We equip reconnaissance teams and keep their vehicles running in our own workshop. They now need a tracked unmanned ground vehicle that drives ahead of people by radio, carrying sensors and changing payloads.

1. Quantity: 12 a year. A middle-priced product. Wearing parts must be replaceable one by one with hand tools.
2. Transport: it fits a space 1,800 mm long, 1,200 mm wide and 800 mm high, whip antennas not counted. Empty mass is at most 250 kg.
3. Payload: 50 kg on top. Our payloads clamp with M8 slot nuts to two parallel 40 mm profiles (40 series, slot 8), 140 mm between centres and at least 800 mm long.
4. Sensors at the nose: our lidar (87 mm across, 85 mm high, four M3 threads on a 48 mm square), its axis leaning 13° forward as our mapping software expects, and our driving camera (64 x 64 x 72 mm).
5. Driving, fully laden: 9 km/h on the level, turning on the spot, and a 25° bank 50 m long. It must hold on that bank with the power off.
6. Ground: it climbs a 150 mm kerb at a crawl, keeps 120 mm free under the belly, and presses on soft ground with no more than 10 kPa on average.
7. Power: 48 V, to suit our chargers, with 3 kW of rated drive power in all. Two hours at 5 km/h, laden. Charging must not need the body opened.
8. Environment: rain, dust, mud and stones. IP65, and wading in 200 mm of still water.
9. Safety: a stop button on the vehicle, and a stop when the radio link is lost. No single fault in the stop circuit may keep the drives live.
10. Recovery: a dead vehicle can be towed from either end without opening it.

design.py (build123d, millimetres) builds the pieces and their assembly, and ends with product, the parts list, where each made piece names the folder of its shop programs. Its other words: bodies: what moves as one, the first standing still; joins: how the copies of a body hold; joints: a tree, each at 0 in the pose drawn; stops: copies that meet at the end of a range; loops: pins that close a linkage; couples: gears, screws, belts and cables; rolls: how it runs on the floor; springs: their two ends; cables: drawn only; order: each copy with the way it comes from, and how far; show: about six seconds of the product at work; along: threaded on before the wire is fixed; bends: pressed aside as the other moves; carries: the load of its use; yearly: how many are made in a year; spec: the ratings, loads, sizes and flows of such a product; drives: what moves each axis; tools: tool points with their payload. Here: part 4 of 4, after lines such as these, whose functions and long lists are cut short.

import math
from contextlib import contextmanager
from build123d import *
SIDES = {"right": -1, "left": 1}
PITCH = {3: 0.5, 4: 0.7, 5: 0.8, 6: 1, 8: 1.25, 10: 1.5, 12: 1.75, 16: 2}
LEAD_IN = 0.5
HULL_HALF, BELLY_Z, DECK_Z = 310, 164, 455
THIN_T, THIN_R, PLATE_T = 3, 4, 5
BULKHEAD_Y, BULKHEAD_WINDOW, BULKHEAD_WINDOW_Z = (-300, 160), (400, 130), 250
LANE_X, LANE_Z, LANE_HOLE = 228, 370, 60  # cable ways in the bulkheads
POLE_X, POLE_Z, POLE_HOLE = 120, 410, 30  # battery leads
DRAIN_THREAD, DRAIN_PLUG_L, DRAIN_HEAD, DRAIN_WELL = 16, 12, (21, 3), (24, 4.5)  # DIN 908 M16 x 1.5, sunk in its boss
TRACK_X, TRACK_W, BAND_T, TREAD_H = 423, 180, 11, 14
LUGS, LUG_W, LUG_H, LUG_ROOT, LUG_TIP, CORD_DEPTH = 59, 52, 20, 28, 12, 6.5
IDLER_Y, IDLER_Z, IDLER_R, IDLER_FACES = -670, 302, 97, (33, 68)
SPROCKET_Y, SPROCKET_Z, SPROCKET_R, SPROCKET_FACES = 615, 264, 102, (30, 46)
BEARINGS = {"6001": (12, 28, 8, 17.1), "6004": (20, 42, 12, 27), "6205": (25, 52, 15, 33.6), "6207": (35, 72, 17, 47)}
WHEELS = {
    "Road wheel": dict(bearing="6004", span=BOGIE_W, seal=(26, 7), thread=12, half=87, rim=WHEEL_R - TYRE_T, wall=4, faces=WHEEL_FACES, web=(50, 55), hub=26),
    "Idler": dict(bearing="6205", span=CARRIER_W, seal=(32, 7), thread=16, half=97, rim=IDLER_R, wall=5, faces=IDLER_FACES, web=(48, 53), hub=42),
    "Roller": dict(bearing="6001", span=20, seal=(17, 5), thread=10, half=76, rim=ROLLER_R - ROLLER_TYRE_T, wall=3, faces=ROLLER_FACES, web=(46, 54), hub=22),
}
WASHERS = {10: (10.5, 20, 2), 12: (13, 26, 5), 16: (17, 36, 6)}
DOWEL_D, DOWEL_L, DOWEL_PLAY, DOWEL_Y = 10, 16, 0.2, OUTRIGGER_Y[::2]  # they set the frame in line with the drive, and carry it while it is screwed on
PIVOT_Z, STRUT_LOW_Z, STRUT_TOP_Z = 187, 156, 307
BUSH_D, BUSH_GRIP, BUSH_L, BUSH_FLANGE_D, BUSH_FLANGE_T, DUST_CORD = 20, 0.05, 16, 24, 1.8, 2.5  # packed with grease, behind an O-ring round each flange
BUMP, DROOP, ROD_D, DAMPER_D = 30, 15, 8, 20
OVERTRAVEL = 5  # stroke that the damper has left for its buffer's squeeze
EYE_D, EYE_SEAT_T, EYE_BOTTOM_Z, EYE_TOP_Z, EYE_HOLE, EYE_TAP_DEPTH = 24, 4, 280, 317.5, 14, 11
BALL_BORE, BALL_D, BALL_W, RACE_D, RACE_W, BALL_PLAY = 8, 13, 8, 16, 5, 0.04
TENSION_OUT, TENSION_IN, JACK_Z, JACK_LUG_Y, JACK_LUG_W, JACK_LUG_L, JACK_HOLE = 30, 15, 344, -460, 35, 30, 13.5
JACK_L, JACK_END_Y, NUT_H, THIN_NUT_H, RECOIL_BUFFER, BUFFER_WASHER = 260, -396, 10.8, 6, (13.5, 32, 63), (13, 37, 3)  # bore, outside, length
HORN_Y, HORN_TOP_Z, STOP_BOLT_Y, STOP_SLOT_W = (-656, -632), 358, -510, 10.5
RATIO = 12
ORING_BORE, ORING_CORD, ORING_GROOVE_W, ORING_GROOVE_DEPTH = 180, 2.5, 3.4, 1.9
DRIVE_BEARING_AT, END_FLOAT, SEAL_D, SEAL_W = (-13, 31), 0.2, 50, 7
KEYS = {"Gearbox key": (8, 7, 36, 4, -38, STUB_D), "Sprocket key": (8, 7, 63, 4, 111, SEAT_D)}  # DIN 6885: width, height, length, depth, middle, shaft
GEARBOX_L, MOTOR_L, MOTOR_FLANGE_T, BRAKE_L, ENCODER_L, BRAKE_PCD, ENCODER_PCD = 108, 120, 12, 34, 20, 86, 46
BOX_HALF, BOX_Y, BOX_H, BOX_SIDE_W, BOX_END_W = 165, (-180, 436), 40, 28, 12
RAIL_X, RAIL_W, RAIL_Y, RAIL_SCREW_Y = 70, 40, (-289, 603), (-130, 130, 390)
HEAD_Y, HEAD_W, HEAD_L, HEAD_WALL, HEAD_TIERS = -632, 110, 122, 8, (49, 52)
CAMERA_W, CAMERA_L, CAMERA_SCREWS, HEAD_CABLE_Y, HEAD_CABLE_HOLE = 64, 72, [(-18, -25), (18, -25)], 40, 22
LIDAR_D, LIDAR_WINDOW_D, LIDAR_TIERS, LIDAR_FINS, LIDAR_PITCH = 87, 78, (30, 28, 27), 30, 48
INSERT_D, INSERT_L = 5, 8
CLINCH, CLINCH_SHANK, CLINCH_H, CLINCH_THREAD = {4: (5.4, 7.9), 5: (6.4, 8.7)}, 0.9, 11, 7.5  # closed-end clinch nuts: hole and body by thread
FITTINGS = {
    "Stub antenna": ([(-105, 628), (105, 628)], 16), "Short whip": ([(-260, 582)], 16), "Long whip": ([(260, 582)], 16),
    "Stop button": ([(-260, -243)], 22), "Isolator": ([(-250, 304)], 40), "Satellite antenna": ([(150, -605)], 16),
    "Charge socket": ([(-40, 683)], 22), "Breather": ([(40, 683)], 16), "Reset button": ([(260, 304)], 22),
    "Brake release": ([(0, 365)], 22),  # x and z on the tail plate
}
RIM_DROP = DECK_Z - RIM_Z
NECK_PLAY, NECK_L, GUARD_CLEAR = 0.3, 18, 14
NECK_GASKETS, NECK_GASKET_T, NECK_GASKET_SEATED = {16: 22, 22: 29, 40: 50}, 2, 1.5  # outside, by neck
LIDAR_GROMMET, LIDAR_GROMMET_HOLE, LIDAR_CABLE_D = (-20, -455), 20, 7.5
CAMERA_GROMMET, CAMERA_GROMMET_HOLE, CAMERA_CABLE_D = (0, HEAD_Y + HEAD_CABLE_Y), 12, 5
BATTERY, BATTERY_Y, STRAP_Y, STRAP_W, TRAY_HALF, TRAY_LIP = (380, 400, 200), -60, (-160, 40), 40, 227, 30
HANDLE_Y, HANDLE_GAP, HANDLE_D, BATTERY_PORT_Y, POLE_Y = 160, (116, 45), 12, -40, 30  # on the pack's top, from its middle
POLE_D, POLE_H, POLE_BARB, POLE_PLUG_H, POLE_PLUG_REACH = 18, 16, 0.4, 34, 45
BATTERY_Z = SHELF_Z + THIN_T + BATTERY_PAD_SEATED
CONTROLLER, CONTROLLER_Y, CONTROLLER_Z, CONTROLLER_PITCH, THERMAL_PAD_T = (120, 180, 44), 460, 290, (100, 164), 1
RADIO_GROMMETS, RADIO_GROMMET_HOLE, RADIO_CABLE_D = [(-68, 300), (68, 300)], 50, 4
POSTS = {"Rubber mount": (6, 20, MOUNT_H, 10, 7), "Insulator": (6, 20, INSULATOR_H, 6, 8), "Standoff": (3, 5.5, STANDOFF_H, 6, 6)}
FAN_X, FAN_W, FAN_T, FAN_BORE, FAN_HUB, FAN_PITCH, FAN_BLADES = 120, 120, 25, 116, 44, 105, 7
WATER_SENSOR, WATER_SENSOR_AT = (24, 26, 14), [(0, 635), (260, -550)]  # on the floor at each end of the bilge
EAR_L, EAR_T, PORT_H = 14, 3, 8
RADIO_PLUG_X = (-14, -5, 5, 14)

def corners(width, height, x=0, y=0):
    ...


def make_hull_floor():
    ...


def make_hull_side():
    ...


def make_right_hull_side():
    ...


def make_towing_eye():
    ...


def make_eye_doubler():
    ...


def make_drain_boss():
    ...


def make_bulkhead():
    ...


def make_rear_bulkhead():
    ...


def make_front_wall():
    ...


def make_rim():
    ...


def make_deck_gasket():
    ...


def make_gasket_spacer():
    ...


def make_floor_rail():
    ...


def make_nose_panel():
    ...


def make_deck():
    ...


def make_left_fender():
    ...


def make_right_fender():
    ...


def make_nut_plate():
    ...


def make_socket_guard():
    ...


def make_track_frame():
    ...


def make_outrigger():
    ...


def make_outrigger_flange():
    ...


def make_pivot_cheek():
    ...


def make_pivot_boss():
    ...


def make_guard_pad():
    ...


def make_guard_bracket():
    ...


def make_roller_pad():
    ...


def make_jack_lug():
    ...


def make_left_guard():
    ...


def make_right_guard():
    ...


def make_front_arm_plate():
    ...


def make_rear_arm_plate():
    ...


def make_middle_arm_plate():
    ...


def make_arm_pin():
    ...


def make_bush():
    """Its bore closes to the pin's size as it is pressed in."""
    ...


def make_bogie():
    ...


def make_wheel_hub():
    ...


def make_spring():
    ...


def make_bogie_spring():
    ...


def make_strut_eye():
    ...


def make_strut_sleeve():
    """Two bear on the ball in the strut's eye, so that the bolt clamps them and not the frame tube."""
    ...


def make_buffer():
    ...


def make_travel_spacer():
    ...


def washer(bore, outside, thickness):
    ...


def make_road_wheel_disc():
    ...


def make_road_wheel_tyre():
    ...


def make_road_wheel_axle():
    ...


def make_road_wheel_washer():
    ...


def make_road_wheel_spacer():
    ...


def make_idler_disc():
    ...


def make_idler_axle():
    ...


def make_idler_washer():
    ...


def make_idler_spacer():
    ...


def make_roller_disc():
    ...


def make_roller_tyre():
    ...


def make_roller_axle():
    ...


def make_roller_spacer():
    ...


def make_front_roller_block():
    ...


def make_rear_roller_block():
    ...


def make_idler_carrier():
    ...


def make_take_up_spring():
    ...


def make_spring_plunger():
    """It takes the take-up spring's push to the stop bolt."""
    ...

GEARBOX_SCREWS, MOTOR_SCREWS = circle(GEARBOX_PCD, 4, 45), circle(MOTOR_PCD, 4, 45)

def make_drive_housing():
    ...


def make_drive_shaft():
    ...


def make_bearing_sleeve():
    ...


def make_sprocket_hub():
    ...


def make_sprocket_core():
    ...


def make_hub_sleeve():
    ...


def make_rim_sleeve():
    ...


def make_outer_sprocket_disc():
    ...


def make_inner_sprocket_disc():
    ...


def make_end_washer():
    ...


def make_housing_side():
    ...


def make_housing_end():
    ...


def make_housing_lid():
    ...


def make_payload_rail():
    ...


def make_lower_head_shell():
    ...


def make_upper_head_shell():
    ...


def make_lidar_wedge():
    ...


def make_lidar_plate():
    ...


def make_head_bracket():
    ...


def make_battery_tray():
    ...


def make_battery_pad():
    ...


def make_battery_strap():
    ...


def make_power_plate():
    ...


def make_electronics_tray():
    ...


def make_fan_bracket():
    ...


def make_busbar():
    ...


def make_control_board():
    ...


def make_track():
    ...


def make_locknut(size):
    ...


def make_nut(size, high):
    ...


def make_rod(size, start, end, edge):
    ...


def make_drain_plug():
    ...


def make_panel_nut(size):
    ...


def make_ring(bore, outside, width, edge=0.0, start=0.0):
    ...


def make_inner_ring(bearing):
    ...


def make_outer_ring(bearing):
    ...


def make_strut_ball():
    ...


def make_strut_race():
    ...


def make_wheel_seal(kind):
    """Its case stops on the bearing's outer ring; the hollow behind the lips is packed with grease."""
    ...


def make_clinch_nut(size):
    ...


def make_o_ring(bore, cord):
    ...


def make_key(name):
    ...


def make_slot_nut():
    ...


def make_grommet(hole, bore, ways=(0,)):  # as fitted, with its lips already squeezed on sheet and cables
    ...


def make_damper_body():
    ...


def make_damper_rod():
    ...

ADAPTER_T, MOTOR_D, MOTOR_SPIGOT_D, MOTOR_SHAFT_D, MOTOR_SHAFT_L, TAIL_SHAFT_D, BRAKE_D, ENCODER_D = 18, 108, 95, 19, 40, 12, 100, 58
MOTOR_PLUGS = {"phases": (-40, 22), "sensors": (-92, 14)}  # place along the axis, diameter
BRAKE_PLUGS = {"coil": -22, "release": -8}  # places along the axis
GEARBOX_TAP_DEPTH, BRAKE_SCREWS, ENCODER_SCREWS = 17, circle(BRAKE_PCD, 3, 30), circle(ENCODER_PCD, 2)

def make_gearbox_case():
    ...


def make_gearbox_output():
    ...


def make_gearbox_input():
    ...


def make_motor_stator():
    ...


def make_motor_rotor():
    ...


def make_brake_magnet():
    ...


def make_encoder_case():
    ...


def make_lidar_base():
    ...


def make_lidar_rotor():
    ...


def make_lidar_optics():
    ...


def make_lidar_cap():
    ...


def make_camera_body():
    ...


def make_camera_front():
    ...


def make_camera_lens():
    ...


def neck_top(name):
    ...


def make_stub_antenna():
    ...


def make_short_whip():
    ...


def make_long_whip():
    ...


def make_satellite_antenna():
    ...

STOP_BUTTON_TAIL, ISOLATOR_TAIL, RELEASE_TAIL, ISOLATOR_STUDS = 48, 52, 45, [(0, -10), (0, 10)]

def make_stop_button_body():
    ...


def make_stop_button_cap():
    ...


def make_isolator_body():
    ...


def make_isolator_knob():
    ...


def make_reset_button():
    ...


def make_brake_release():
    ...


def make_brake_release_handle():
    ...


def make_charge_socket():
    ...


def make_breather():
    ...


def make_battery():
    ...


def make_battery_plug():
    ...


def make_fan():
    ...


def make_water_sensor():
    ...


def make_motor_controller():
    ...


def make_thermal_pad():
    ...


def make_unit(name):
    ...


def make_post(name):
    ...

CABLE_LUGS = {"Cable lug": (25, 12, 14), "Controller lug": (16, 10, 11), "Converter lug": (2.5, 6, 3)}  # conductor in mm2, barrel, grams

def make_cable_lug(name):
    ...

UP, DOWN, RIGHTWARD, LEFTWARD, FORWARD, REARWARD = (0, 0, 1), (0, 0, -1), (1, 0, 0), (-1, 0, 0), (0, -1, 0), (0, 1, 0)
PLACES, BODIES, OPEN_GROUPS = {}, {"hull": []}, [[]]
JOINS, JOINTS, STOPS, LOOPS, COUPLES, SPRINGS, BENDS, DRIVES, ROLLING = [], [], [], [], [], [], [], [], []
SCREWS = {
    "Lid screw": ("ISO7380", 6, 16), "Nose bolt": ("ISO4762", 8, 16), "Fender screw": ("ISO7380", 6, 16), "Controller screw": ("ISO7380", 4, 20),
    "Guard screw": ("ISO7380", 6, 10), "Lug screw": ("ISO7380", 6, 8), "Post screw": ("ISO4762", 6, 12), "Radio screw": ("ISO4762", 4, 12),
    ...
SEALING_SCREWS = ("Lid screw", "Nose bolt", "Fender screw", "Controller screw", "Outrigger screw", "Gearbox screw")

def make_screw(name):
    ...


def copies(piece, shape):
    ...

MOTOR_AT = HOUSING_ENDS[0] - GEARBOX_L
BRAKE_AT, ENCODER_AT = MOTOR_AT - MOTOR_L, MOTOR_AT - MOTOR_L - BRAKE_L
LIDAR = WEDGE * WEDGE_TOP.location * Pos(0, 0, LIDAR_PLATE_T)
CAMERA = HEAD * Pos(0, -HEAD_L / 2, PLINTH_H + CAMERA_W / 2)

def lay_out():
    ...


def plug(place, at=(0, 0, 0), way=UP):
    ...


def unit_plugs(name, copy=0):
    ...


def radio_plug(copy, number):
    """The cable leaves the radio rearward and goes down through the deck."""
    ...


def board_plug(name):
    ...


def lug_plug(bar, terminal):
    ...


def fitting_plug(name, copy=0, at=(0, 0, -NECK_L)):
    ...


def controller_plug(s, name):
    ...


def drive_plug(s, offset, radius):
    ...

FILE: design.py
def cable(d, colour, start, end, *via, bend=3.3):
    """From plug to plug by way of corner points, each rounded to so many diameters."""
    spots = [start[0], *map(Vector, via), end[0]]
    through = [(start[0], start[1])]
    for before, here, after in zip(spots, spots[1:], spots[2:]):
        coming, going = (here - before).normalized(), (after - here).normalized()
        reach = bend * d * math.tan(math.radians(coming.get_angle(going)) / 2)
        through += [(here - coming * reach, coming), (here + going * reach, going)]
    through.append((end[0], -end[1]))
    through = [a for a, b in zip(through, through[1:] + [None]) if not b or (a[0] - b[0]).length > 0.5]
    return {"d": d, "finish": f"{colour} rubber", "through": [["hull", [round(v, 2) for v in p], [round(v, 4) for v in way]] for p, way in through]}


def at_height(end, z):
    return end[0].X, end[0].Y, z


def ahead(end, distance):
    return end[0] + end[1] * distance


def arch(d, colour, start, end, z, *via):
    """Between two upright plugs, level at height z."""
    return cable(d, colour, start, end, at_height(start, z), *[(*p, z) for p in via], at_height(end, z))


def lane(s, column, row):
    """A place in the bulkheads' side grommets: the two ends of the straight run, and its height."""
    x = s * LANE_X + 13 * column
    return (x, BULKHEAD_Y[0] - 35), (x, BULKHEAD_Y[1] + 35), LANE_Z + 13 * row


def fore_and_aft(d, colour, front, rear, way):
    nose, tail, z = way
    return arch(d, colour, front, rear, z, nose, tail)


def to_controller(d, colour, start, s, name, reach, *via):
    end = controller_plug(s, name)
    return cable(d, colour, start, end, *(via or [at_height(start, end[0].Z)]), ahead(end, reach))


def battery_port(s):
    return plug(PLACES["Battery"][0], (s * POLE_X, BATTERY_PORT_Y, BATTERY[2] + PORT_H))


def power_cables():
    poles = [plug(place, (0, POLE_PLUG_REACH, POLE_Z - BATTERY_Z - BATTERY[2]), REARWARD) for place in PLACES["Battery plug"]]
    isolator = [fitting_plug("Isolator", at=(x, y, -ISOLATOR_TAIL - PORT_H)) for x, y in ISOLATOR_STUDS]
    fuse, auxiliary, resistor = unit_plugs("Fuse holder"), unit_plugs("Auxiliary fuse"), unit_plugs("Precharge resistor")
    precharge = unit_plugs("Precharge relay")
    first, second, high, low = unit_plugs("Contactor"), unit_plugs("Contactor", 1), unit_plugs("Converter 24 V"), unit_plugs("Converter 12 V")
    fans = [plug(place, (0, FAN_W / 2, FAN_T / 2), (0, 1, 0)) for place in PLACES["Fan"]]
    charging, socket, (_, west, west_z) = battery_port(-1), fitting_plug("Charge socket", at=(0, 0, -RIM_DROP - NECK_L)), lane(-1, 1, 1)
    return [
        # 48 V: all of it stays in the hull when the lids come off
        cable(10, "red", poles[0], fuse[0], at_height(fuse[0], POLE_Z)),
        cable(10, "black", poles[1], lug_plug(1, 3), at_height(lug_plug(1, 3), POLE_Z)),
        arch(10, "red", fuse[1], isolator[0], 290), arch(10, "red", isolator[1], first[0], 345),
        arch(10, "red", first[1], second[0], 300), arch(10, "red", second[1], lug_plug(0, 0), 310),
        arch(3, "red", resistor[0], second[0], 285), arch(3, "red", resistor[1], precharge[0], 250), arch(3, "red", precharge[2], second[1], 275),
        arch(4, "red", first[0], auxiliary[0], 275), arch(4, "red", auxiliary[1], high[0], 270, (-150, 475), (-5, 475)),
        arch(4, "black", lug_plug(1, 0), high[1], 268, (5, 305), (5, 385)), arch(5, "black", high[2], low[0], 262),
        cable(6, "orange", charging, socket, at_height(charging, 424), (west[0], charging[0].Y, 424), (west[0], charging[0].Y + 90, west_z),
              (*west, west_z), (west[0] + 40, 560, west_z), at_height(socket, west_z)),
        # 24 V
        arch(3, "blue", high[3], fans[0], 342), arch(3, "blue", high[7], fans[1], 342), arch(5, "blue", high[4], unit_plugs("Safety relay")[7], 335, (10, 400)),
        fore_and_aft(6, "blue", board_plug("supply"), high[5], lane(1, -1, -1)), fore_and_aft(5, "blue", unit_plugs("Lidar interface")[2], high[6], lane(1, 1, 0)),
        # 12 V
        fore_and_aft(6, "black", unit_plugs("Computer")[0], low[1], lane(-1, 1, -1)), fore_and_aft(5, "black", unit_plugs("Network switch")[0], low[2], lane(1, -1, 0)),
        arch(5, "black", low[3], unit_plugs("Deck socket")[6], 262),
    ]


def stop_cables():
    relay, first, second = unit_plugs("Safety relay"), unit_plugs("Contactor"), unit_plugs("Contactor", 1)
    stop, reset = [fitting_plug(name, at=(0, 0, -STOP_BUTTON_TAIL)) for name in ("Stop button", "Reset button")]
    release = fitting_plug("Brake release", at=(0, -5, -RELEASE_TAIL))
    monitor = unit_plugs("Link monitor")
    rear_water, front_water = [plug(place, (0, 0, WATER_SENSOR[2] + PORT_H)) for place in PLACES["Water sensor"]]
    return [
        arch(4, "yellow", stop, relay[0], LANE_Z, (-LANE_X, -100), lane(-1, 0, 0)[1]), arch(4, "yellow", reset, relay[5], 345),
        cable(4, "yellow", release, relay[6], ahead(release, 150), at_height(relay[6], release[0].Z)),
        fore_and_aft(5, "yellow", board_plug("stop A"), relay[1], lane(-1, -1, -1)), fore_and_aft(5, "yellow", monitor[1], relay[4], lane(1, -1, 1)),
        arch(5, "yellow", monitor[2], board_plug("stop B"), 290),
        fore_and_aft(4, "blue", board_plug("contactors"), first[2], lane(-1, 0, -1)), fore_and_aft(4, "blue", board_plug("contactors"), second[2], lane(-1, 1, 0)),
        arch(3, "yellow", first[3], relay[2], 322), arch(3, "yellow", second[3], relay[3], 328),
        arch(3, "blue", second[2], unit_plugs("Precharge relay")[1], 268),
        fore_and_aft(4, "grey", board_plug("rear water"), rear_water, lane(1, 1, -1)), arch(4, "grey", board_plug("front water"), front_water, 270),
    ]


def data_cables():
    computer, switch, navigation = unit_plugs("Computer"), unit_plugs("Network switch"), unit_plugs("Navigation unit")
    interface, socket = unit_plugs("Lidar interface"), unit_plugs("Deck socket")
    camera, lidar = plug(CAMERA, (0, CAMERA_L + PORT_H, 0), REARWARD), plug(LIDAR, (0, 75, 17), REARWARD)
    cables = [
        arch(5, "green", computer[1], switch[2], 290), arch(4, "grey", computer[2], board_plug("computer"), 320), arch(4, "grey", computer[3], navigation[0], 285),
        arch(5, "green", interface[0], switch[3], 275), arch(5, "green", switch[6], unit_plugs("Link monitor")[0], 262),
        # The nose panel's leads run in loops, so that it lifts off to be unplugged.
        arch(3, "black", fitting_plug("Satellite antenna"), navigation[1], 335),
        cable(CAMERA_CABLE_D, "green", camera, switch[1], (*CAMERA_GROMMET, camera[0].Z), (*CAMERA_GROMMET, 345), (-90, -600, 345), (-90, -530, 345), at_height(switch[1], 345)),
        cable(LIDAR_CABLE_D, "black", lidar, interface[1], ahead(lidar, 48), (*LIDAR_GROMMET, DECK_Z + 30), (*LIDAR_GROMMET, 400),
              (-140, -440, 400), (-140, -520, 400), at_height(interface[1], 400)),
    ]
    aerials = [[fitting_plug("Stub antenna", 0), fitting_plug("Stub antenna", 1)], [fitting_plug("Short whip"), fitting_plug("Long whip")]]
    for radio in (0, 1):
        for number, end in enumerate(aerials[radio]):
            (start, corner), z = radio_plug(radio, number), 412 - 12 * radio - 6 * number
            cables.append(cable(RADIO_CABLE_D, "black", start, end, corner, (*corner[:2], z), at_height(end, z)))
        # Supply and Ethernet are the deck's only leads to the hull. Their loops let it be laid 400 mm over on the right fender, and unplugged from above.
        for number, colour in enumerate(("black", "green")):
            k = 2 * radio + number
            (start, corner), end, y, z = radio_plug(radio, 2 + number), socket[k], 540 - 10 * k, 434 - 5 * k
            cables.append(cable(RADIO_CABLE_D, colour, start, end, corner, (*corner[:2], z), (corner[0], y, z), (end[0].X, y, z), at_height(end, z)))
        cables.append(fore_and_aft(RADIO_CABLE_D, "green", switch[5 - radio], socket[5 - radio], lane(2 * radio - 1, 0, 1)))
    return cables


def drive_cables():
    cables = []
    for side, s in SIDES.items():
        terminal, (nose, tail, z) = 1 + (s > 0), lane(s, s, 1)
        coil, lever = [drive_plug(s, BRAKE_AT + offset, BRAKE_D / 2) for offset in BRAKE_PLUGS.values()]
        handle = fitting_plug("Brake release", at=(5 * s, 2, -RELEASE_TAIL))
        cables += [
            to_controller(8, "red", lug_plug(0, terminal), s, "plus", 45), to_controller(8, "black", lug_plug(1, terminal), s, "minus", 35),
            to_controller(12, "orange", drive_plug(s, MOTOR_AT + MOTOR_PLUGS["phases"][0], MOTOR_D / 2), s, "phases", 45, (s * 144, SPROCKET_Y, 385), (s * 144, CONTROLLER_Y, 385)),
            to_controller(5, "grey", drive_plug(s, MOTOR_AT + MOTOR_PLUGS["sensors"][0], MOTOR_D / 2), s, "sensors", 40, (s * 92, SPROCKET_Y, 360)),
            to_controller(5, "grey", drive_plug(s, ENCODER_AT - ENCODER_L / 2, ENCODER_D / 2), s, "encoder", 40, (s * 20, SPROCKET_Y, 350)),
            arch(4, "blue", board_plug(f"{side} brake"), coil, z, nose, tail),
            cable(4, "black", handle, lever, ahead(handle, 16), at_height(lever, handle[0].Z), bend=9),  # Bowden cable
        ]
    nose, tail, z = lane(1, 0, -1)
    left_in, left_out, right_in = controller_plug(1, "CAN in"), controller_plug(1, "CAN out"), controller_plug(-1, "CAN in")
    cables.append(cable(5, "purple", board_plug("CAN"), left_in, at_height(board_plug("CAN"), z), (*nose, z), (*tail, z), ahead(left_in, 35)))
    cables.append(cable(5, "purple", left_out, right_in, ahead(left_out, 60), ahead(right_in, 60)))
    battery, (nose, _, z) = battery_port(1), lane(1, 0, 0)
    cables.append(cable(4, "purple", battery, board_plug("CAN"), at_height(battery, 420), (nose[0], battery[0].Y, 420), (nose[0], battery[0].Y - 60, z),
                        (*nose, z), at_height(board_plug("CAN"), z)))
    return cables


lay_out()

if __name__ == "__main__":
    assembly = Compound(children=[
        *copies("Hull floor", make_hull_floor()),  # Hull floor
        *copies("Hull side", make_hull_side()),  # Hull side
        *copies("Right hull side", make_right_hull_side()),  # Right hull side
        *copies("Towing eye", make_towing_eye()),  # Towing eye
        *copies("Eye doubler", make_eye_doubler()),  # Eye doubler
        *copies("Drain boss", make_drain_boss()),  # Drain boss
        *copies("Bulkhead", make_bulkhead()),  # Bulkhead
        *copies("Rear bulkhead", make_rear_bulkhead()),  # Rear bulkhead
        *copies("Front wall", make_front_wall()),  # Front wall
        *copies("Rim", make_rim()),  # Rim
        *copies("Floor rail", make_floor_rail()),  # Floor rail
        *copies("Deck gasket", make_deck_gasket()),  # Deck gasket
        *copies("Gasket spacer", make_gasket_spacer()),  # Gasket spacer
        *copies("Nose panel", make_nose_panel()),  # Nose panel
        *copies("Deck", make_deck()),  # Deck
        *copies("Left fender", make_left_fender()),  # Left fender
        *copies("Right fender", make_right_fender()),  # Right fender
        *copies("Nut plate", make_nut_plate()),  # Nut plate
        *copies("Socket guard", make_socket_guard()),  # Socket guard
        *copies("Track frame", make_track_frame()),  # Track frame
        *copies("Outrigger", make_outrigger()),  # Outrigger
        *copies("Outrigger flange", make_outrigger_flange()),  # Outrigger flange
        *copies("Pivot cheek", make_pivot_cheek()),  # Pivot cheek
        *copies("Pivot boss", make_pivot_boss()),  # Pivot boss
        *copies("Guard pad", make_guard_pad()),  # Guard pad
        *copies("Guard bracket", make_guard_bracket()),  # Guard bracket
        *copies("Roller pad", make_roller_pad()),  # Roller pad
        *copies("Jack lug", make_jack_lug()),  # Jack lug
        *copies("Left guard", make_left_guard()),  # Left guard
        *copies("Right guard", make_right_guard()),  # Right guard
        *copies("Front arm plate", make_front_arm_plate()),  # Front arm plate
        *copies("Middle arm plate", make_middle_arm_plate()),  # Middle arm plate
        *copies("Rear arm plate", make_rear_arm_plate()),  # Rear arm plate
        *copies("Arm pin", make_arm_pin()),  # Arm pin
        *copies("Bush", make_bush()),  # Bush
        *copies("Bogie", make_bogie()),  # Bogie
        *copies("Wheel hub", make_wheel_hub()),  # Wheel hub
        *copies("Spring", make_spring()),  # Spring
        *copies("Bogie spring", make_bogie_spring()),  # Bogie spring
        *copies("Strut eye", make_strut_eye()),  # Strut eye
        *copies("Strut sleeve", make_strut_sleeve()),  # Strut sleeve
        *copies("Buffer", make_buffer()),  # Buffer
        *copies("Travel spacer", make_travel_spacer()),  # Travel spacer
        *copies("Road wheel disc", make_road_wheel_disc()),  # Road wheel disc
        *copies("Road wheel tyre", make_road_wheel_tyre()),  # Road wheel tyre
        *copies("Road wheel axle", make_road_wheel_axle()),  # Road wheel axle
        *copies("Road wheel washer", make_road_wheel_washer()),  # Road wheel washer
        *copies("Road wheel spacer", make_road_wheel_spacer()),  # Road wheel spacer
        *copies("Idler disc", make_idler_disc()),  # Idler disc
        *copies("Idler axle", make_idler_axle()),  # Idler axle
        *copies("Idler washer", make_idler_washer()),  # Idler washer
        *copies("Idler spacer", make_idler_spacer()),  # Idler spacer
        *copies("Roller disc", make_roller_disc()),  # Roller disc
        *copies("Roller tyre", make_roller_tyre()),  # Roller tyre
        *copies("Roller axle", make_roller_axle()),  # Roller axle
        *copies("Roller spacer", make_roller_spacer()),  # Roller spacer
        *copies("Front roller block", make_front_roller_block()),  # Front roller block
        *copies("Rear roller block", make_rear_roller_block()),  # Rear roller block
        *copies("Idler carrier", make_idler_carrier()),  # Idler carrier
        *copies("Take-up spring", make_take_up_spring()),  # Take-up spring
        *copies("Spring plunger", make_spring_plunger()),  # Spring plunger
        *copies("Drive housing", make_drive_housing()),  # Drive housing
        *copies("Drive shaft", make_drive_shaft()),  # Drive shaft
        *copies("Bearing sleeve", make_bearing_sleeve()),  # Bearing sleeve
        *copies("Sprocket hub", make_sprocket_hub()),  # Sprocket hub
        *copies("Sprocket core", make_sprocket_core()),  # Sprocket core
        *copies("Hub sleeve", make_hub_sleeve()),  # Hub sleeve
        *copies("Rim sleeve", make_rim_sleeve()),  # Rim sleeve
        *copies("Outer sprocket disc", make_outer_sprocket_disc()),  # Outer sprocket disc
        *copies("Inner sprocket disc", make_inner_sprocket_disc()),  # Inner sprocket disc
        *copies("End washer", make_end_washer()),  # End washer
        *copies("Housing side", make_housing_side()),  # Housing side
        *copies("Housing end", make_housing_end()),  # Housing end
        *copies("Housing lid", make_housing_lid()),  # Housing lid
        *copies("Payload rail", make_payload_rail()),  # Payload rail
        *copies("Lower head shell", make_lower_head_shell()),  # Lower head shell
        *copies("Upper head shell", make_upper_head_shell()),  # Upper head shell
        *copies("Lidar wedge", make_lidar_wedge()),  # Lidar wedge
        *copies("Lidar plate", make_lidar_plate()),  # Lidar plate
        *copies("Head bracket", make_head_bracket()),  # Head bracket
        *copies("Battery tray", make_battery_tray()),  # Battery tray
        *copies("Battery pad", make_battery_pad()),  # Battery pad
        *copies("Battery strap", make_battery_strap()),  # Battery strap
        *copies("Power plate", make_power_plate()),  # Power plate
        *copies("Electronics tray", make_electronics_tray()),  # Electronics tray
        *copies("Fan bracket", make_fan_bracket()),  # Fan bracket
        *copies("Busbar", make_busbar()),  # Busbar
        *copies("Control board", make_control_board()),  # Control board
        *copies("Track", make_track()),  # Track
        *copies("Damper body", make_damper_body()),  # Damper body
        *copies("Damper rod", make_damper_rod()),  # Damper rod
        *copies("Strut bearing outer ring", make_strut_race()),  # Strut bearing outer ring
        *copies("Strut bearing inner ring", make_strut_ball()),  # Strut bearing inner ring
        *copies("Gearbox case", make_gearbox_case()),  # Gearbox case
        *copies("Gearbox output", make_gearbox_output()),  # Gearbox output
        *copies("Gearbox input", make_gearbox_input()),  # Gearbox input
        *copies("Motor stator", make_motor_stator()),  # Motor stator
        *copies("Motor rotor", make_motor_rotor()),  # Motor rotor
        *copies("Brake magnet", make_brake_magnet()),  # Brake magnet
        *copies("Encoder case", make_encoder_case()),  # Encoder case
        *copies("Lidar base", make_lidar_base()),  # Lidar base
        *copies("Lidar rotor", make_lidar_rotor()),  # Lidar rotor
        *copies("Lidar optics", make_lidar_optics()),  # Lidar optics
        *copies("Lidar cap", make_lidar_cap()),  # Lidar cap
        *copies("Camera body", make_camera_body()),  # Camera body
        *copies("Camera front", make_camera_front()),  # Camera front
        *copies("Camera lens", make_camera_lens()),  # Camera lens
        *copies("Stub antenna", make_stub_antenna()),  # Stub antenna
        *copies("Short whip", make_short_whip()),  # Short whip
        *copies("Long whip", make_long_whip()),  # Long whip
        *copies("Satellite antenna", make_satellite_antenna()),  # Satellite antenna
        *copies("Stop button cap", make_stop_button_cap()),  # Stop button cap
        *copies("Isolator knob", make_isolator_knob()),  # Isolator knob
        *copies("Reset button", make_reset_button()),  # Reset button
        *copies("Brake release", make_brake_release()),  # Brake release
        *copies("Brake release handle", make_brake_release_handle()),  # Brake release handle
        *copies("Charge socket", make_charge_socket()),  # Charge socket
        *copies("Breather", make_breather()),  # Breather
        *copies("Battery", make_battery()),  # Battery
        *copies("Battery plug", make_battery_plug()),  # Battery plug
        *copies("Fan", make_fan()),  # Fan
        *copies("Motor controller", make_motor_controller()),  # Motor controller
        *copies("Thermal pad", make_thermal_pad()),  # Thermal pad
        *copies("Cable lug", make_cable_lug("Cable lug")),  # Cable lug
        *copies("Controller lug", make_cable_lug("Controller lug")),  # Controller lug
        *copies("Converter lug", make_cable_lug("Converter lug")),  # Converter lug
        *copies("Slot nut", make_slot_nut()),  # Slot nut
        *copies("Drain plug", make_drain_plug()),  # Drain plug
        *copies("Dowel", make_rod(DOWEL_D, 0, DOWEL_L, 2 * LEAD_IN)),  # Dowel
        *copies("Stop button", make_stop_button_body()),  # Stop button
        *copies("Isolator", make_isolator_body()),  # Isolator
        *copies("Brake disc", make_ring(TAIL_SHAFT_D, 74, 8.6)),  # Brake disc
        *copies("Encoder wheel", make_ring(TAIL_SHAFT_D, 36, 6)),  # Encoder wheel
        *copies("Lidar window", make_ring(LIDAR_WINDOW_D - 4, LIDAR_WINDOW_D, LIDAR_TIERS[1])),  # Lidar window
        *copies("Shaft seal", make_ring(BEARINGS["6207"][0], SEAL_D, SEAL_W, LEAD_IN)),  # Shaft seal
        *copies("Flange O-ring", make_o_ring(ORING_BORE, ORING_CORD)),  # Flange O-ring
        *copies("Dust ring", make_o_ring(BUSH_FLANGE_D, DUST_CORD)),  # Dust ring
        *copies("Road wheel seal", make_wheel_seal("Road wheel")),  # Road wheel seal
        *copies("Idler seal", make_wheel_seal("Idler")),  # Idler seal
        *copies("Roller seal", make_wheel_seal("Roller")),  # Roller seal
        *copies("Gearbox key", make_key("Gearbox key")),  # Gearbox key
        *copies("Sprocket key", make_key("Sprocket key")),  # Sprocket key
        *copies("Large grommet", make_grommet(LANE_HOLE, LANE_HOLE - 6)),  # Large grommet
        *copies("Small grommet", make_grommet(POLE_HOLE, POLE_HOLE - 12)),  # Small grommet
        *copies("Radio grommet", make_grommet(RADIO_GROMMET_HOLE, RADIO_CABLE_D, RADIO_PLUG_X)),  # Radio grommet
        *copies("Lidar grommet", make_grommet(LIDAR_GROMMET_HOLE, LIDAR_CABLE_D)),  # Lidar grommet
        *copies("Camera grommet", make_grommet(CAMERA_GROMMET_HOLE, CAMERA_CABLE_D)),  # Camera grommet
        *copies("Rubber mount", make_post("Rubber mount")),  # Rubber mount
        *copies("Insulator", make_post("Insulator")),  # Insulator
        *copies("Standoff", make_post("Standoff")),  # Standoff
        *copies("Insert", make_ring(4, INSERT_D, INSERT_L, start=-INSERT_L)),  # Insert
        *copies("Thin nut M12", make_nut(12, THIN_NUT_H)),  # Thin nut M12
        *copies("Tension nut", make_nut(12, NUT_H)),  # Tension nut
        *copies("Tension screw", make_rod(12, -JACK_L, 0, LEAD_IN)),  # Tension screw
        *copies("Buffer washer", washer(*BUFFER_WASHER)),  # Buffer washer
        *copies("Recoil buffer", washer(*RECOIL_BUFFER)),  # Recoil buffer
        *copies("Fuse holder", make_unit("Fuse holder")),  # Fuse holder
        *copies("Auxiliary fuse", make_unit("Auxiliary fuse")),  # Auxiliary fuse
        *copies("Contactor", make_unit("Contactor")),  # Contactor
        *copies("Precharge resistor", make_unit("Precharge resistor")),  # Precharge resistor
        *copies("Precharge relay", make_unit("Precharge relay")),  # Precharge relay
        *copies("Safety relay", make_unit("Safety relay")),  # Safety relay
        *copies("Converter 24 V", make_unit("Converter 24 V")),  # Converter 24 V
        *copies("Converter 12 V", make_unit("Converter 12 V")),  # Converter 12 V
        *copies("Water sensor", make_water_sensor()),  # Water sensor
        *copies("Computer", make_unit("Computer")),  # Computer
        *copies("Network switch", make_unit("Network switch")),  # Network switch
        *copies("Navigation unit", make_unit("Navigation unit")),  # Navigation unit
        *copies("Lidar interface", make_unit("Lidar interface")),  # Lidar interface
        *copies("Link monitor", make_unit("Link monitor")),  # Link monitor
        *copies("Deck socket", make_unit("Deck socket")),  # Deck socket
        *copies("Radio", make_unit("Radio")),  # Radio
        *copies("Bearing 6001 outer ring", make_outer_ring("6001")),  # Bearing 6001 outer ring
        *copies("Bearing 6001 inner ring", make_inner_ring("6001")),  # Bearing 6001 inner ring
        *copies("Bearing 6004 outer ring", make_outer_ring("6004")),  # Bearing 6004 outer ring
        *copies("Bearing 6004 inner ring", make_inner_ring("6004")),  # Bearing 6004 inner ring
        *copies("Bearing 6205 outer ring", make_outer_ring("6205")),  # Bearing 6205 outer ring
        *copies("Bearing 6205 inner ring", make_inner_ring("6205")),  # Bearing 6205 inner ring
        *copies("Bearing 6207 outer ring", make_outer_ring("6207")),  # Bearing 6207 outer ring
        *copies("Bearing 6207 inner ring", make_inner_ring("6207")),  # Bearing 6207 inner ring
        *copies("Roller washer", washer(*WASHERS[10])),  # Roller washer
        *copies("Locknut M4", make_locknut(4)),  # Locknut M4
        *copies("Locknut M8", make_locknut(8)),  # Locknut M8
        *copies("Locknut M10", make_locknut(10)),  # Locknut M10
        *copies("Locknut M12", make_locknut(12)),  # Locknut M12
        *copies("Locknut M16", make_locknut(16)),  # Locknut M16
        *copies("Panel nut M16", make_panel_nut(16)),  # Panel nut M16
        *copies("Panel nut M22", make_panel_nut(22)),  # Panel nut M22
        *copies("Panel nut M40", make_panel_nut(40)),  # Panel nut M40
        *copies("Neck gasket 16", washer(16, NECK_GASKETS[16], NECK_GASKET_T)),  # Neck gasket 16
        *copies("Neck gasket 22", washer(22, NECK_GASKETS[22], NECK_GASKET_T)),  # Neck gasket 22
        *copies("Neck gasket 40", washer(40, NECK_GASKETS[40], NECK_GASKET_T)),  # Neck gasket 40

        *copies("Clinch nut M4", make_clinch_nut(4)),  # Clinch nut M4
        *copies("Clinch nut M5", make_clinch_nut(5)),  # Clinch nut M5
        *copies("Lid screw", make_screw("Lid screw")),  # Lid screw
        *copies("Nose bolt", make_screw("Nose bolt")),  # Nose bolt
        *copies("Fender screw", make_screw("Fender screw")),  # Fender screw
        *copies("Controller screw", make_screw("Controller screw")),  # Controller screw
        *copies("Guard screw", make_screw("Guard screw")),  # Guard screw
        *copies("Lug screw", make_screw("Lug screw")),  # Lug screw
        *copies("Post screw", make_screw("Post screw")),  # Post screw
        *copies("Radio screw", make_screw("Radio screw")),  # Radio screw
        *copies("Outrigger screw", make_screw("Outrigger screw")),  # Outrigger screw
        *copies("Pin screw", make_screw("Pin screw")),  # Pin screw
        *copies("Hub screw", make_screw("Hub screw")),  # Hub screw
        *copies("Strut bolt", make_screw("Strut bolt")),  # Strut bolt
        *copies("Stop bolt", make_screw("Stop bolt")),  # Stop bolt
        *copies("Fan screw", make_screw("Fan screw")),  # Fan screw
        *copies("Housing screw", make_screw("Housing screw")),  # Housing screw
        *copies("Gearbox screw", make_screw("Gearbox screw")),  # Gearbox screw
        *copies("Motor screw", make_screw("Motor screw")),  # Motor screw
        *copies("Brake screw", make_screw("Brake screw")),  # Brake screw
        *copies("Encoder screw", make_screw("Encoder screw")),  # Encoder screw
        *copies("Hub bolt", make_screw("Hub bolt")),  # Hub bolt
        *copies("Rim screw", make_screw("Rim screw")),  # Rim screw
        *copies("End screw", make_screw("End screw")),  # End screw
        *copies("Payload housing screw", make_screw("Payload housing screw")),  # Payload housing screw
        *copies("Rail screw", make_screw("Rail screw")),  # Rail screw
        *copies("Socket guard screw", make_screw("Socket guard screw")),  # Socket guard screw
        *copies("Head screw", make_screw("Head screw")),  # Head screw
        *copies("Unit screw", make_screw("Unit screw")),  # Unit screw
        *copies("Bracket screw", make_screw("Bracket screw")),  # Bracket screw
        *copies("Lidar plate screw", make_screw("Lidar plate screw")),  # Lidar plate screw
        *copies("Lidar screw", make_screw("Lidar screw")),  # Lidar screw
        *copies("Board screw", make_screw("Board screw")),  # Board screw
        *copies("Plate screw", make_screw("Plate screw")),  # Plate screw
    ])

GREEN = "#3f5245 paint"
MADE = {
    "Hull floor": ("aluminium 5052-H32", GREEN),
    "Hull side": ("aluminium 5052-H32", GREEN),
    "Right hull side": ("aluminium 5052-H32", GREEN),
    "Towing eye": ("aluminium 5052-H32", GREEN),
    "Eye doubler": ("aluminium 5052-H32", GREEN),
    "Drain boss": ("aluminium 6061-T6", GREEN),
    "Bulkhead": ("aluminium 5052-H32", GREEN),
    "Rear bulkhead": ("aluminium 5052-H32", GREEN),
    "Front wall": ("aluminium 5052-H32", GREEN),
    "Rim": ("aluminium 5052-H32", GREEN),
    "Floor rail": ("aluminium 6061-T6", GREEN),
    "Deck gasket": ("foam", "black rubber"),
    "Gasket spacer": ("aluminium 5052-H32", "aluminium"),
    "Nose panel": ("aluminium 5052-H32", GREEN),
    "Deck": ("aluminium 5052-H32", GREEN),
    "Left fender": ("aluminium 5052-H32", GREEN),
    "Right fender": ("aluminium 5052-H32", GREEN),
    "Nut plate": ("aluminium 6061-T6", "aluminium"),
    "Socket guard": ("aluminium 5052-H32", GREEN),
    "Track frame": ("aluminium 6061-T6", GREEN),
    "Outrigger": ("aluminium 6061-T6", GREEN),
    "Outrigger flange": ("aluminium 5052-H32", GREEN),
    "Pivot cheek": ("aluminium 5052-H32", GREEN),
    "Pivot boss": ("aluminium 6061-T6", GREEN),
    "Guard pad": ("aluminium 6061-T6", GREEN),
    "Guard bracket": ("aluminium 6061-T6", GREEN),
    "Roller pad": ("aluminium 6061-T6", GREEN),
    "Jack lug": ("aluminium 6061-T6", GREEN),
    "Left guard": ("aluminium 5052-H32", GREEN),
    "Right guard": ("aluminium 5052-H32", GREEN),
    "Front arm plate": ("aluminium 7075-T6", "aluminium"),
    "Middle arm plate": ("aluminium 7075-T6", "aluminium"),
    "Rear arm plate": ("aluminium 7075-T6", "aluminium"),
    "Arm pin": ("stainless steel 303", "stainless steel"),
    "Bush": ("phosphor bronze", "bronze"),
    "Bogie": ("aluminium 6061-T6", "aluminium"),
    "Wheel hub": ("aluminium 6061-T6", "aluminium"),
    "Spring": ("spring steel", "zinc steel"),
    "Bogie spring": ("spring steel", "zinc steel"),
    "Strut eye": ("stainless steel 303", "stainless steel"),
    "Strut sleeve": ("steel C45", "zinc steel"),
    "Buffer": ("rubber NR", "black rubber"),
    "Travel spacer": ("acetal (POM)", "black plastic"),
    "Road wheel disc": ("aluminium 6061-T6", "aluminium"),
    "Road wheel tyre": ("rubber NR", "black rubber"),
    "Road wheel axle": ("steel C45", "zinc steel"),
    "Road wheel washer": ("mild steel S235", "zinc steel"),
    "Road wheel spacer": ("aluminium 6061-T6", "aluminium"),
    "Idler disc": ("aluminium 6061-T6", "aluminium"),
    "Idler axle": ("steel C45", "zinc steel"),
    "Idler washer": ("mild steel S235", "zinc steel"),
    "Idler spacer": ("aluminium 6061-T6", "aluminium"),
    "Roller disc": ("aluminium 6061-T6", "aluminium"),
    "Roller tyre": ("rubber NR", "black rubber"),
    "Roller axle": ("steel C45", "zinc steel"),
    "Roller spacer": ("aluminium 6061-T6", "aluminium"),
    "Front roller block": ("aluminium 6061-T6", "aluminium"),
    "Rear roller block": ("aluminium 6061-T6", "aluminium"),
    "Idler carrier": ("aluminium 6061-T6", "aluminium"),
    "Take-up spring": ("spring steel", "zinc steel"),
    "Spring plunger": ("aluminium 6061-T6", "aluminium"),
    "Drive housing": ("aluminium 6061-T6", "aluminium"),
    "Drive shaft": ("steel C45", "steel"),
    "Bearing sleeve": ("aluminium 6061-T6", "aluminium"),
    "Sprocket hub": ("steel C45", "zinc steel"),
    "Sprocket core": ("HDPE", "black plastic"),
    "Hub sleeve": ("stainless steel 304", "stainless steel"),
    "Rim sleeve": ("stainless steel 304", "stainless steel"),
    "Outer sprocket disc": ("aluminium 6061-T6", "aluminium"),
    "Inner sprocket disc": ("aluminium 6061-T6", "aluminium"),
    "End washer": ("mild steel S235", "zinc steel"),
    "Housing side": ("aluminium 6061-T6", "aluminium"),
    "Housing end": ("aluminium 6061-T6", "aluminium"),
    "Housing lid": ("aluminium 5052-H32", "aluminium"),
    "Payload rail": ("aluminium 6063-T6", "aluminium"),
    "Lower head shell": ("PA12", "#c9c9d0 plastic"),
    "Upper head shell": ("PA12", "#c9c9d0 plastic"),
    "Lidar wedge": ("PA12", "#45454f plastic"),
    "Lidar plate": ("aluminium 6061-T6", "aluminium"),
    "Head bracket": ("aluminium 6063-T6", "aluminium"),
    "Battery tray": ("aluminium 5052-H32", "aluminium"),
    "Battery pad": ("foam", "black rubber"),
    "Battery strap": ("aluminium 5052-H32", "aluminium"),
    "Power plate": ("aluminium 5052-H32", "aluminium"),
    "Electronics tray": ("aluminium 5052-H32", "aluminium"),
    "Fan bracket": ("aluminium 5052-H32", "aluminium"),
    "Busbar": ("copper", "copper"),
    "Control board": ("FR4", "green plastic"),
}


def bought(name, material, finish, grams, *threads):
    return {"bought": name, "material": material, "finish": finish, "grams": grams, **({"threads": list(threads)} if threads else {})}


def thread(male, size, start, end, pitch=None):
    return {"male": male, "d": size, "pitch": pitch or PITCH[size], "from": list(start), "to": list(end)}


def tapped(points, size, z, depth):
    return [thread(False, size, (x, y, z), (x, y, z + depth)) for x, y in points]


def neck(name):
    return thread(True, FITTINGS[name][1], (0, 0, neck_top(name)), (0, 0, neck_top(name) - NECK_L), 1.5)


def post(piece, kind, material, finish, grams):
    size, diameter, high, stud, depth = POSTS[piece]
    threads = thread(True, size, (0, 0, 0), (0, 0, -stud)), thread(False, size, (0, 0, high), (0, 0, high - depth))
    return bought(f"{kind} {diameter} x {high}, M{size} male-female", material, finish, grams, *threads)


def bought_screw(piece):
    standard, size, length = SCREWS[piece]
    grams, shank = round(0.006 * size ** 2 * (length + 1.5 * size)), thread(True, size, (0, 0, 0), (0, 0, -length))
    if piece in SEALING_SCREWS:
        return bought(f"sealing screw M{size} x {length}, head as {standard} with an O-ring under it", "stainless steel 304", "stainless steel", grams, shank)
    if standard == "flanged":
        return bought(f"flanged button head screw M{size} x {length}, ISO 7380-2", "steel", "zinc steel", grams, shank)
    return {"bought": f"{standard} M{size}x{length}", "finish": "zinc steel"}


DAMPER = f"coil-over damper, {BUMP + DROOP + OVERTRAVEL} mm stroke, with spring collar"
STRUT_BEARING = f"spherical plain bearing GE 8, {BALL_BORE} x {RACE_D} x {BALL_W}, stainless with PTFE liner, 5.8 kN, 14 kN static"
GEARBOX = f"planetary gearbox {RATIO}:1, two stages, size 115, 160 N m, keyed hollow output 25, clamp input 19"
MOTOR = "brushless motor 48 V 1.5 kW, 3000 rpm, 4.8 N m, 14.4 N m peak, flange 110, with Hall sensors and thermistor"
BRAKE, ENCODER = "spring-applied brake 24 V 18 W, 10 N m, with hand release for a Bowden cable", "incremental encoder 5 V, 1024 lines, bore 12"
LIDAR_UNIT, CAMERA_UNIT = "spinning lidar with brushless motor, 24 V 20 W, 64 beams, IP68", "driving camera 12 V 4 W, Ethernet, IP67"
STOP_BUTTON, ISOLATOR = "emergency stop switch 22 mm, latching, two closed contacts, 24 V 3 A, IP67", "battery isolator switch 48 V 200 A, with detent, IP67"
BRAKE_RELEASE = "quarter-turn control for two Bowden cables, with detent and switch 24 V 1 A, IP67"
BEARING_GRAMS = {"6001": (15, 7), "6004": (46, 23), "6205": (86, 44), "6207": (195, 95)}  # outer ring with balls, inner ring
BOUGHT = {
    "Track": bought(f"endless corded rubber track belt {TRACK_W} x 57 x {LUGS}", "rubber", "#3a3532 rubber", 16500),
    "Damper body": bought(DAMPER, "steel", "steel", 170),
    "Damper rod": bought(DAMPER, "steel", "chrome", 40, thread(True, ROD_D, (0, 0, EYE_BOTTOM_Z - STRUT_LOW_Z), (0, 0, EYE_BOTTOM_Z + EYE_TAP_DEPTH - 2 - STRUT_LOW_Z))),
    "Strut bearing outer ring": bought(STRUT_BEARING, "stainless steel", "stainless steel", 4), "Strut bearing inner ring": bought(STRUT_BEARING, "stainless steel", "stainless steel", 4),
    "Gearbox case": bought(GEARBOX, "steel", "blackened steel", 2900, *tapped(GEARBOX_SCREWS, 8, 0, -GEARBOX_TAP_DEPTH), *tapped(MOTOR_SCREWS, 8, -GEARBOX_L, ADAPTER_T)),
    "Gearbox output": bought(GEARBOX, "steel", "steel", 1300), "Gearbox input": bought(GEARBOX, "steel", "steel", 400),
    "Motor stator": bought(MOTOR, "aluminium", "black paint", 3100, *tapped(BRAKE_SCREWS, 5, -MOTOR_L, 10)), "Motor rotor": bought(MOTOR, "steel", "steel", 1500),
    "Brake magnet": bought(BRAKE, "steel", "zinc steel", 1050, *tapped(ENCODER_SCREWS, 3, -BRAKE_L, 7)), "Brake disc": bought(BRAKE, "steel", "blackened steel", 120),
    "Encoder case": bought(ENCODER, "aluminium", "black plastic", 70), "Encoder wheel": bought(ENCODER, "aluminium", "aluminium", 12),
    "Shaft seal": bought("radial shaft seal 35 x 50 x 7, NBR", "rubber NBR", "black rubber", 12), "Flange O-ring": {"bought": f"ORING {ORING_BORE}x{ORING_CORD}"},
    **{f"{kind} seal": bought("radial shaft seal {0} x {2} x {1} with dust lip, NBR".format(*w["seal"], BEARINGS[w["bearing"]][1]), "rubber NBR", "black rubber", grams)
       for (kind, w), grams in zip(WHEELS.items(), (11, 16, 4))},
    "Dust ring": {"bought": f"ORING {BUSH_FLANGE_D}x{DUST_CORD}"}, "Dowel": {"bought": f"ISO2338 {DOWEL_D}x{DOWEL_L}"},
    "Tension screw": {"bought": f"ROD M12x{JACK_L}"}, "Tension nut": {"bought": "ISO4032 M12"}, "Buffer washer": bought("large washer M12, ISO 7093", "steel", "zinc steel", 22),
    "Recoil buffer": bought("polyurethane rubber buffer {1} x {0} x {2}, 95 Shore A, 600 N/mm".format(*RECOIL_BUFFER), "rubber", "black rubber", 50),
    "Drain plug": bought(f"screw plug DIN 908 M{DRAIN_THREAD} x 1.5", "stainless steel 304", "stainless steel", 22, thread(True, DRAIN_THREAD, (0, 0, 0), (0, 0, -DRAIN_PLUG_L), 1.5)),
    **{name: bought("parallel key DIN 6885 A {}x{}x{}".format(*key[:3]), "steel", "steel", round(key[0] * key[1] * key[2] * 0.0075)) for name, key in KEYS.items()},
    "Lidar base": bought(LIDAR_UNIT, "aluminium", "aluminium", 190, *tapped(corners(LIDAR_PITCH, LIDAR_PITCH), 3, 0, 8)), "Lidar rotor": bought(LIDAR_UNIT, "steel", "steel", 40),
    "Lidar optics": bought(LIDAR_UNIT, "aluminium", "black plastic", 90),
    "Lidar window": bought(LIDAR_UNIT, "PC", "black plastic", 16), "Lidar cap": bought(LIDAR_UNIT, "aluminium", "aluminium", 110),
    "Camera body": bought(CAMERA_UNIT, "aluminium", "#14507e paint", 230, *tapped([(x, y + HEAD_L / 2) for x, y in CAMERA_SCREWS], 4, -CAMERA_W / 2, 8)),
    "Camera front": bought(CAMERA_UNIT, "aluminium", "#2b2b30 paint", 60), "Camera lens": bought(CAMERA_UNIT, "glass", "#121216 plastic", 15),
    "Stub antenna": bought("rugged stub antenna 2.4 GHz, 50 ohm, M16 bulkhead", "ASA", "#3b3b48 plastic", 160, neck("Stub antenna")),
    "Short whip": bought("whip antenna 868 MHz, 50 ohm, M16 bulkhead", "steel", "black paint", 70, neck("Short whip")),
    "Long whip": bought("whip antenna 433 MHz, 50 ohm, M16 bulkhead", "steel", "black paint", 95, neck("Long whip")),
    "Satellite antenna": bought("active GNSS patch antenna 5 V, M16 bulkhead", "ASA", "#33333d plastic", 55, neck("Satellite antenna")),
    "Stop button": bought(STOP_BUTTON, "PA6", "#f0b020 plastic", 35, neck("Stop button")), "Stop button cap": bought(STOP_BUTTON, "PA6", "#d8322e plastic", 12),
    "Isolator": bought(ISOLATOR, "PA6", "black plastic", 190, neck("Isolator")), "Isolator knob": bought(ISOLATOR, "PA6", "#ee3c34 plastic", 30),
    "Reset button": bought("piezo push button 22 mm, 24 V 0.2 A, IP68", "aluminium", "black paint", 25, neck("Reset button")),
    "Brake release": bought(BRAKE_RELEASE, "aluminium", "black paint", 70, neck("Brake release")), "Brake release handle": bought(BRAKE_RELEASE, "aluminium", "#d8322e paint", 55),
    "Charge socket": bought("charge socket 58 V 20 A with cap, IP67", "aluminium", "black paint", 45, neck("Charge socket")),
    "Breather": bought("membrane vent M16, IP68", "PA6", "black plastic", 6, neck("Breather")),
    "Battery": bought("LiFePO4 battery pack 48 V 60 Ah, 120 A, with BMS protection, thermistor, fused charge port, shrouded poles and two handles", "aluminium", "#23272e paint", 30000),
    "Battery plug": bought("touch-proof right-angle battery plug 120 A, 25 mm2, keyed and latching", "PA6", "#e06a1e plastic", 40),
    "Motor controller": bought("brushless motor controller 48 V, 45 A, 110 A peak, CAN", "aluminium", "blackened steel", 950),
    "Thermal pad": bought("thermal pad 120 x 180 x 1", "silicone", "grey rubber", 50),
    "Fuse holder": bought("fuse holder with MEGA fuse 58 V 125 A", "PA6", "black plastic", 120),
    "Auxiliary fuse": bought("fuse holder with blade fuse 58 V 15 A", "PA6", "black plastic", 35),
    "Contactor": bought("sealed DC contactor 48 V 200 A, coil 24 V 4 W, with mirror contact", "PA6", "black plastic", 400),
    "Precharge resistor": bought("precharge resistor 47 ohm 50 W", "aluminium", "brass", 35),
    "Precharge relay": bought("sealed relay 48 V DC 10 A, one open contact, coil 24 V 1 W", "PA6", "black plastic", 40),
    "Link monitor": bought("Ethernet relay module 24 V 2 W, with a 5 A contact that opens when the console's signal stops", "PA6", "#e8c020 plastic", 60),
    "Safety relay": bought("safety relay 24 V 2 W, two channels, two 6 A outputs, feedback loop and monitored reset", "PA6", "#e8c020 plastic", 190),
    "Converter 24 V": bought("isolated fused DC converter 48 V to 24 V 150 W", "aluminium", "aluminium", 380),
    "Converter 12 V": bought("isolated fused DC converter 48 V to 12 V 120 W", "aluminium", "aluminium", 360),
    "Water sensor": bought("bilge water sensor 24 V", "PA6", "blue plastic", 15), "Computer": bought("fanless embedded computer 12 V 30 W", "aluminium", "blackened steel", 1300),
    "Network switch": bought("Ethernet switch 12 V 8 W, of which 4 W go to the camera's powered port", "aluminium", "dark grey paint", 180),
    "Lidar interface": bought("lidar interface box 24 V 1.5 A, with Ethernet port", "aluminium", "aluminium", 90),
    "Deck socket": bought("coupler block with keyed sockets, two for 12 V 2 A and two for Ethernet", "PA6", "black plastic", 70),
    "Fan": bought(f"fan {FAN_W} x {FAN_T}, 24 V 7 W, 190 m3/h", "PBT-GF30", "black plastic", 175),
    "Navigation unit": bought("inertial unit with GNSS receiver, 5 V 1 W", "aluminium", "#d06a1e paint", 55),
    "Radio": bought("two-channel radio modem 12 V 10 W, IP67", "aluminium", "dark grey paint", 480),
    **{name: bought(f"right-angle cable lug {area} mm2, M6", "copper", "tin", grams) for name, (area, _, grams) in CABLE_LUGS.items()},
    "Rubber mount": post("Rubber mount", "rubber mount", "rubber", "black rubber", 16),
    "Insulator": post("Insulator", "busbar insulator", "bakelite", "#a0281e plastic", 20),
    "Standoff": post("Standoff", "spacer", "brass", "brass", 2),
    "Slot nut": bought("slot nut 8, M8", "steel", "zinc steel", 10, thread(False, 8, (0, 0, 0), (0, 0, 6))),
    **{name: bought(f"rubber grommet for a {hole} mm hole", "rubber", "black rubber", round(hole / 6)) for name, hole in (("Large grommet", LANE_HOLE), ("Small grommet", POLE_HOLE))},
    **{name: bought(f"split sealing grommet for a {hole} mm hole, IP65", "rubber EPDM", "black rubber", round(hole / 4))
       for name, hole in (("Radio grommet", RADIO_GROMMET_HOLE), ("Lidar grommet", LIDAR_GROMMET_HOLE), ("Camera grommet", CAMERA_GROMMET_HOLE))},
    **{f"Bearing {b} {ring} ring": bought("sealed ball bearing {}-2RS, {} x {} x {}".format(b, *BEARINGS[b]), "steel", "steel", grams)
       for b in BEARINGS for ring, grams in zip(("outer", "inner"), BEARING_GRAMS[b])},
    "Roller washer": {"bought": "ISO7089 M10"},
    **{f"Locknut M{size}": {"bought": f"ISO10511 M{size}"} for size in (4, 8, 10, 12, 16)},
    **{f"Panel nut M{size}": bought(f"panel nut M{size} x 1.5", "brass", "nickel", size // 2, thread(False, size, (0, 0, 0), (0, 0, 5), 1.5)) for size in (16, 22, 40)},
    **{f"Neck gasket {size}": bought(f"flat sealing washer {size} x {outside} x {NECK_GASKET_T}, EPDM", "rubber EPDM", "black rubber", 1) for size, outside in NECK_GASKETS.items()},
    **{f"Clinch nut M{size}": bought(f"closed-end self-clinching nut M{size}", "stainless steel 304", "stainless steel", size - 1,
                                    thread(False, size, (0, 0, -CLINCH_SHANK), (0, 0, CLINCH_THREAD))) for size in CLINCH},
    "Thin nut M12": {"bought": "ISO4035 M12"}, "Insert": {"bought": f"INSERT M4x{INSERT_L}"},
    **{name: bought_screw(name) for name in SCREWS},
}
PIECES = {name: {"folder": name.lower().replace(" ", "_").replace("-", "_"), "material": material, "finish": finish} for name, (material, finish) in MADE.items()}
PIECES["Idler carrier"]["threads"] = [thread(False, 12, *[(y - IDLER_Y, JACK_Z - IDLER_Z, 0) for y in HORN_Y])]
PAYLOAD_KG = 50


def driving(turns, front=0, middle=0, rear=0, seconds=0.7, scans=None):
    pose = {"sprocket": 360 * turns, "front arm": front, "front bogie": -front, "middle arm": middle, "rear arm": rear, "rear bogie": -rear}
    move = {f"{side} {name}": angle for side in SIDES for name, angle in pose.items()}
    return {"move": {**move, "lidar rotor": 360 * (scans or 3 * turns)}, "seconds": seconds, "steady": True}


product = {
    "name": "Tracked reconnaissance ground vehicle",
    "yearly": 12,
    "pieces": {**PIECES, **BOUGHT},
    "bodies": BODIES,
    "joins": JOINS,
    "joints": JOINTS,
    "stops": STOPS,
    "loops": LOOPS,
    "couples": COUPLES,
    "springs": SPRINGS,
    "bends": BENDS,
    "drives": DRIVES,
    "rolls": {"along": list(FORWARD), "wheels": ROLLING, "driven_by": ROLLING[0][0]},
    "tools": [{"on": "Payload rail-1", "at": [0, sum(RAIL_Y) / 2, DECK_Z + BOX_H + PLATE_T + RAIL_W], "payload_kg": PAYLOAD_KG}],
    "carries": [{"on": ["Payload rail-1", "Payload rail-2"], "newtons": 10 * PAYLOAD_KG}],
    # Supply: battery 48 V, 120 A, through the 125 A fuse and the isolator; the two converters hang on the 15 A fuse, ahead of the contactors.
    # 48 V drive rail, 2 x 37 A, limited to 2 x 55 A (a motor's phases carry up to 110 A): two contactors in series, busbars, and 16 mm2 leads to each controller.
    # 24 V rail, 6 A, from its converter, 3.6 A in all: safety relay, link monitor, control board, contactor coils, precharge relay, brakes, water sensors, both fans, and the lidar by its interface box.
    # 12 V rail, 10 A, from its converter, 5 A in all: computer, radios by the deck socket, and the switch, one port of which feeds the camera.
    # Each motor: three phases, Hall sensors with thermistor, and its encoder (5 V) go to its controller; its brake goes to the control board.
    # Stop button: two channels to the safety relay, whose outputs A and B reach the control board in two leads, one along each side. Each feeds one contactor,
    # and the brakes need both, so that either alone cuts the drives and closes the brakes. The relay closes again only at a push of the reset button,
    # with both contactors' mirror contacts closed. The brake release on the tail pulls both brakes off for towing, and its switch holds the relay open.
    # Control board: CAN to both controllers and the battery, a serial line to the computer; it opens the contactors when the radio link is lost.
    # Output B feeds the link monitor and passes its contact on the way to the control board, so that the monitor also stops the drives when the link is lost.
    # The precharge relay is in series with its resistor. A core in the second contactor's lead feeds it, from output B; the board closes it before that contactor.
    "cables": power_cables() + stop_cables() + data_cables() + drive_cables(),
    "order": OPEN_GROUPS[0],
    "show": [driving(0.5), driving(1, front=5.5), driving(1.5, middle=9), driving(2, rear=5), driving(2.5), driving(0, seconds=2.5, scans=12)],
    "spec": {"grams": 200000, "volts": 48, "watts": 3000, "ip": 65},
}
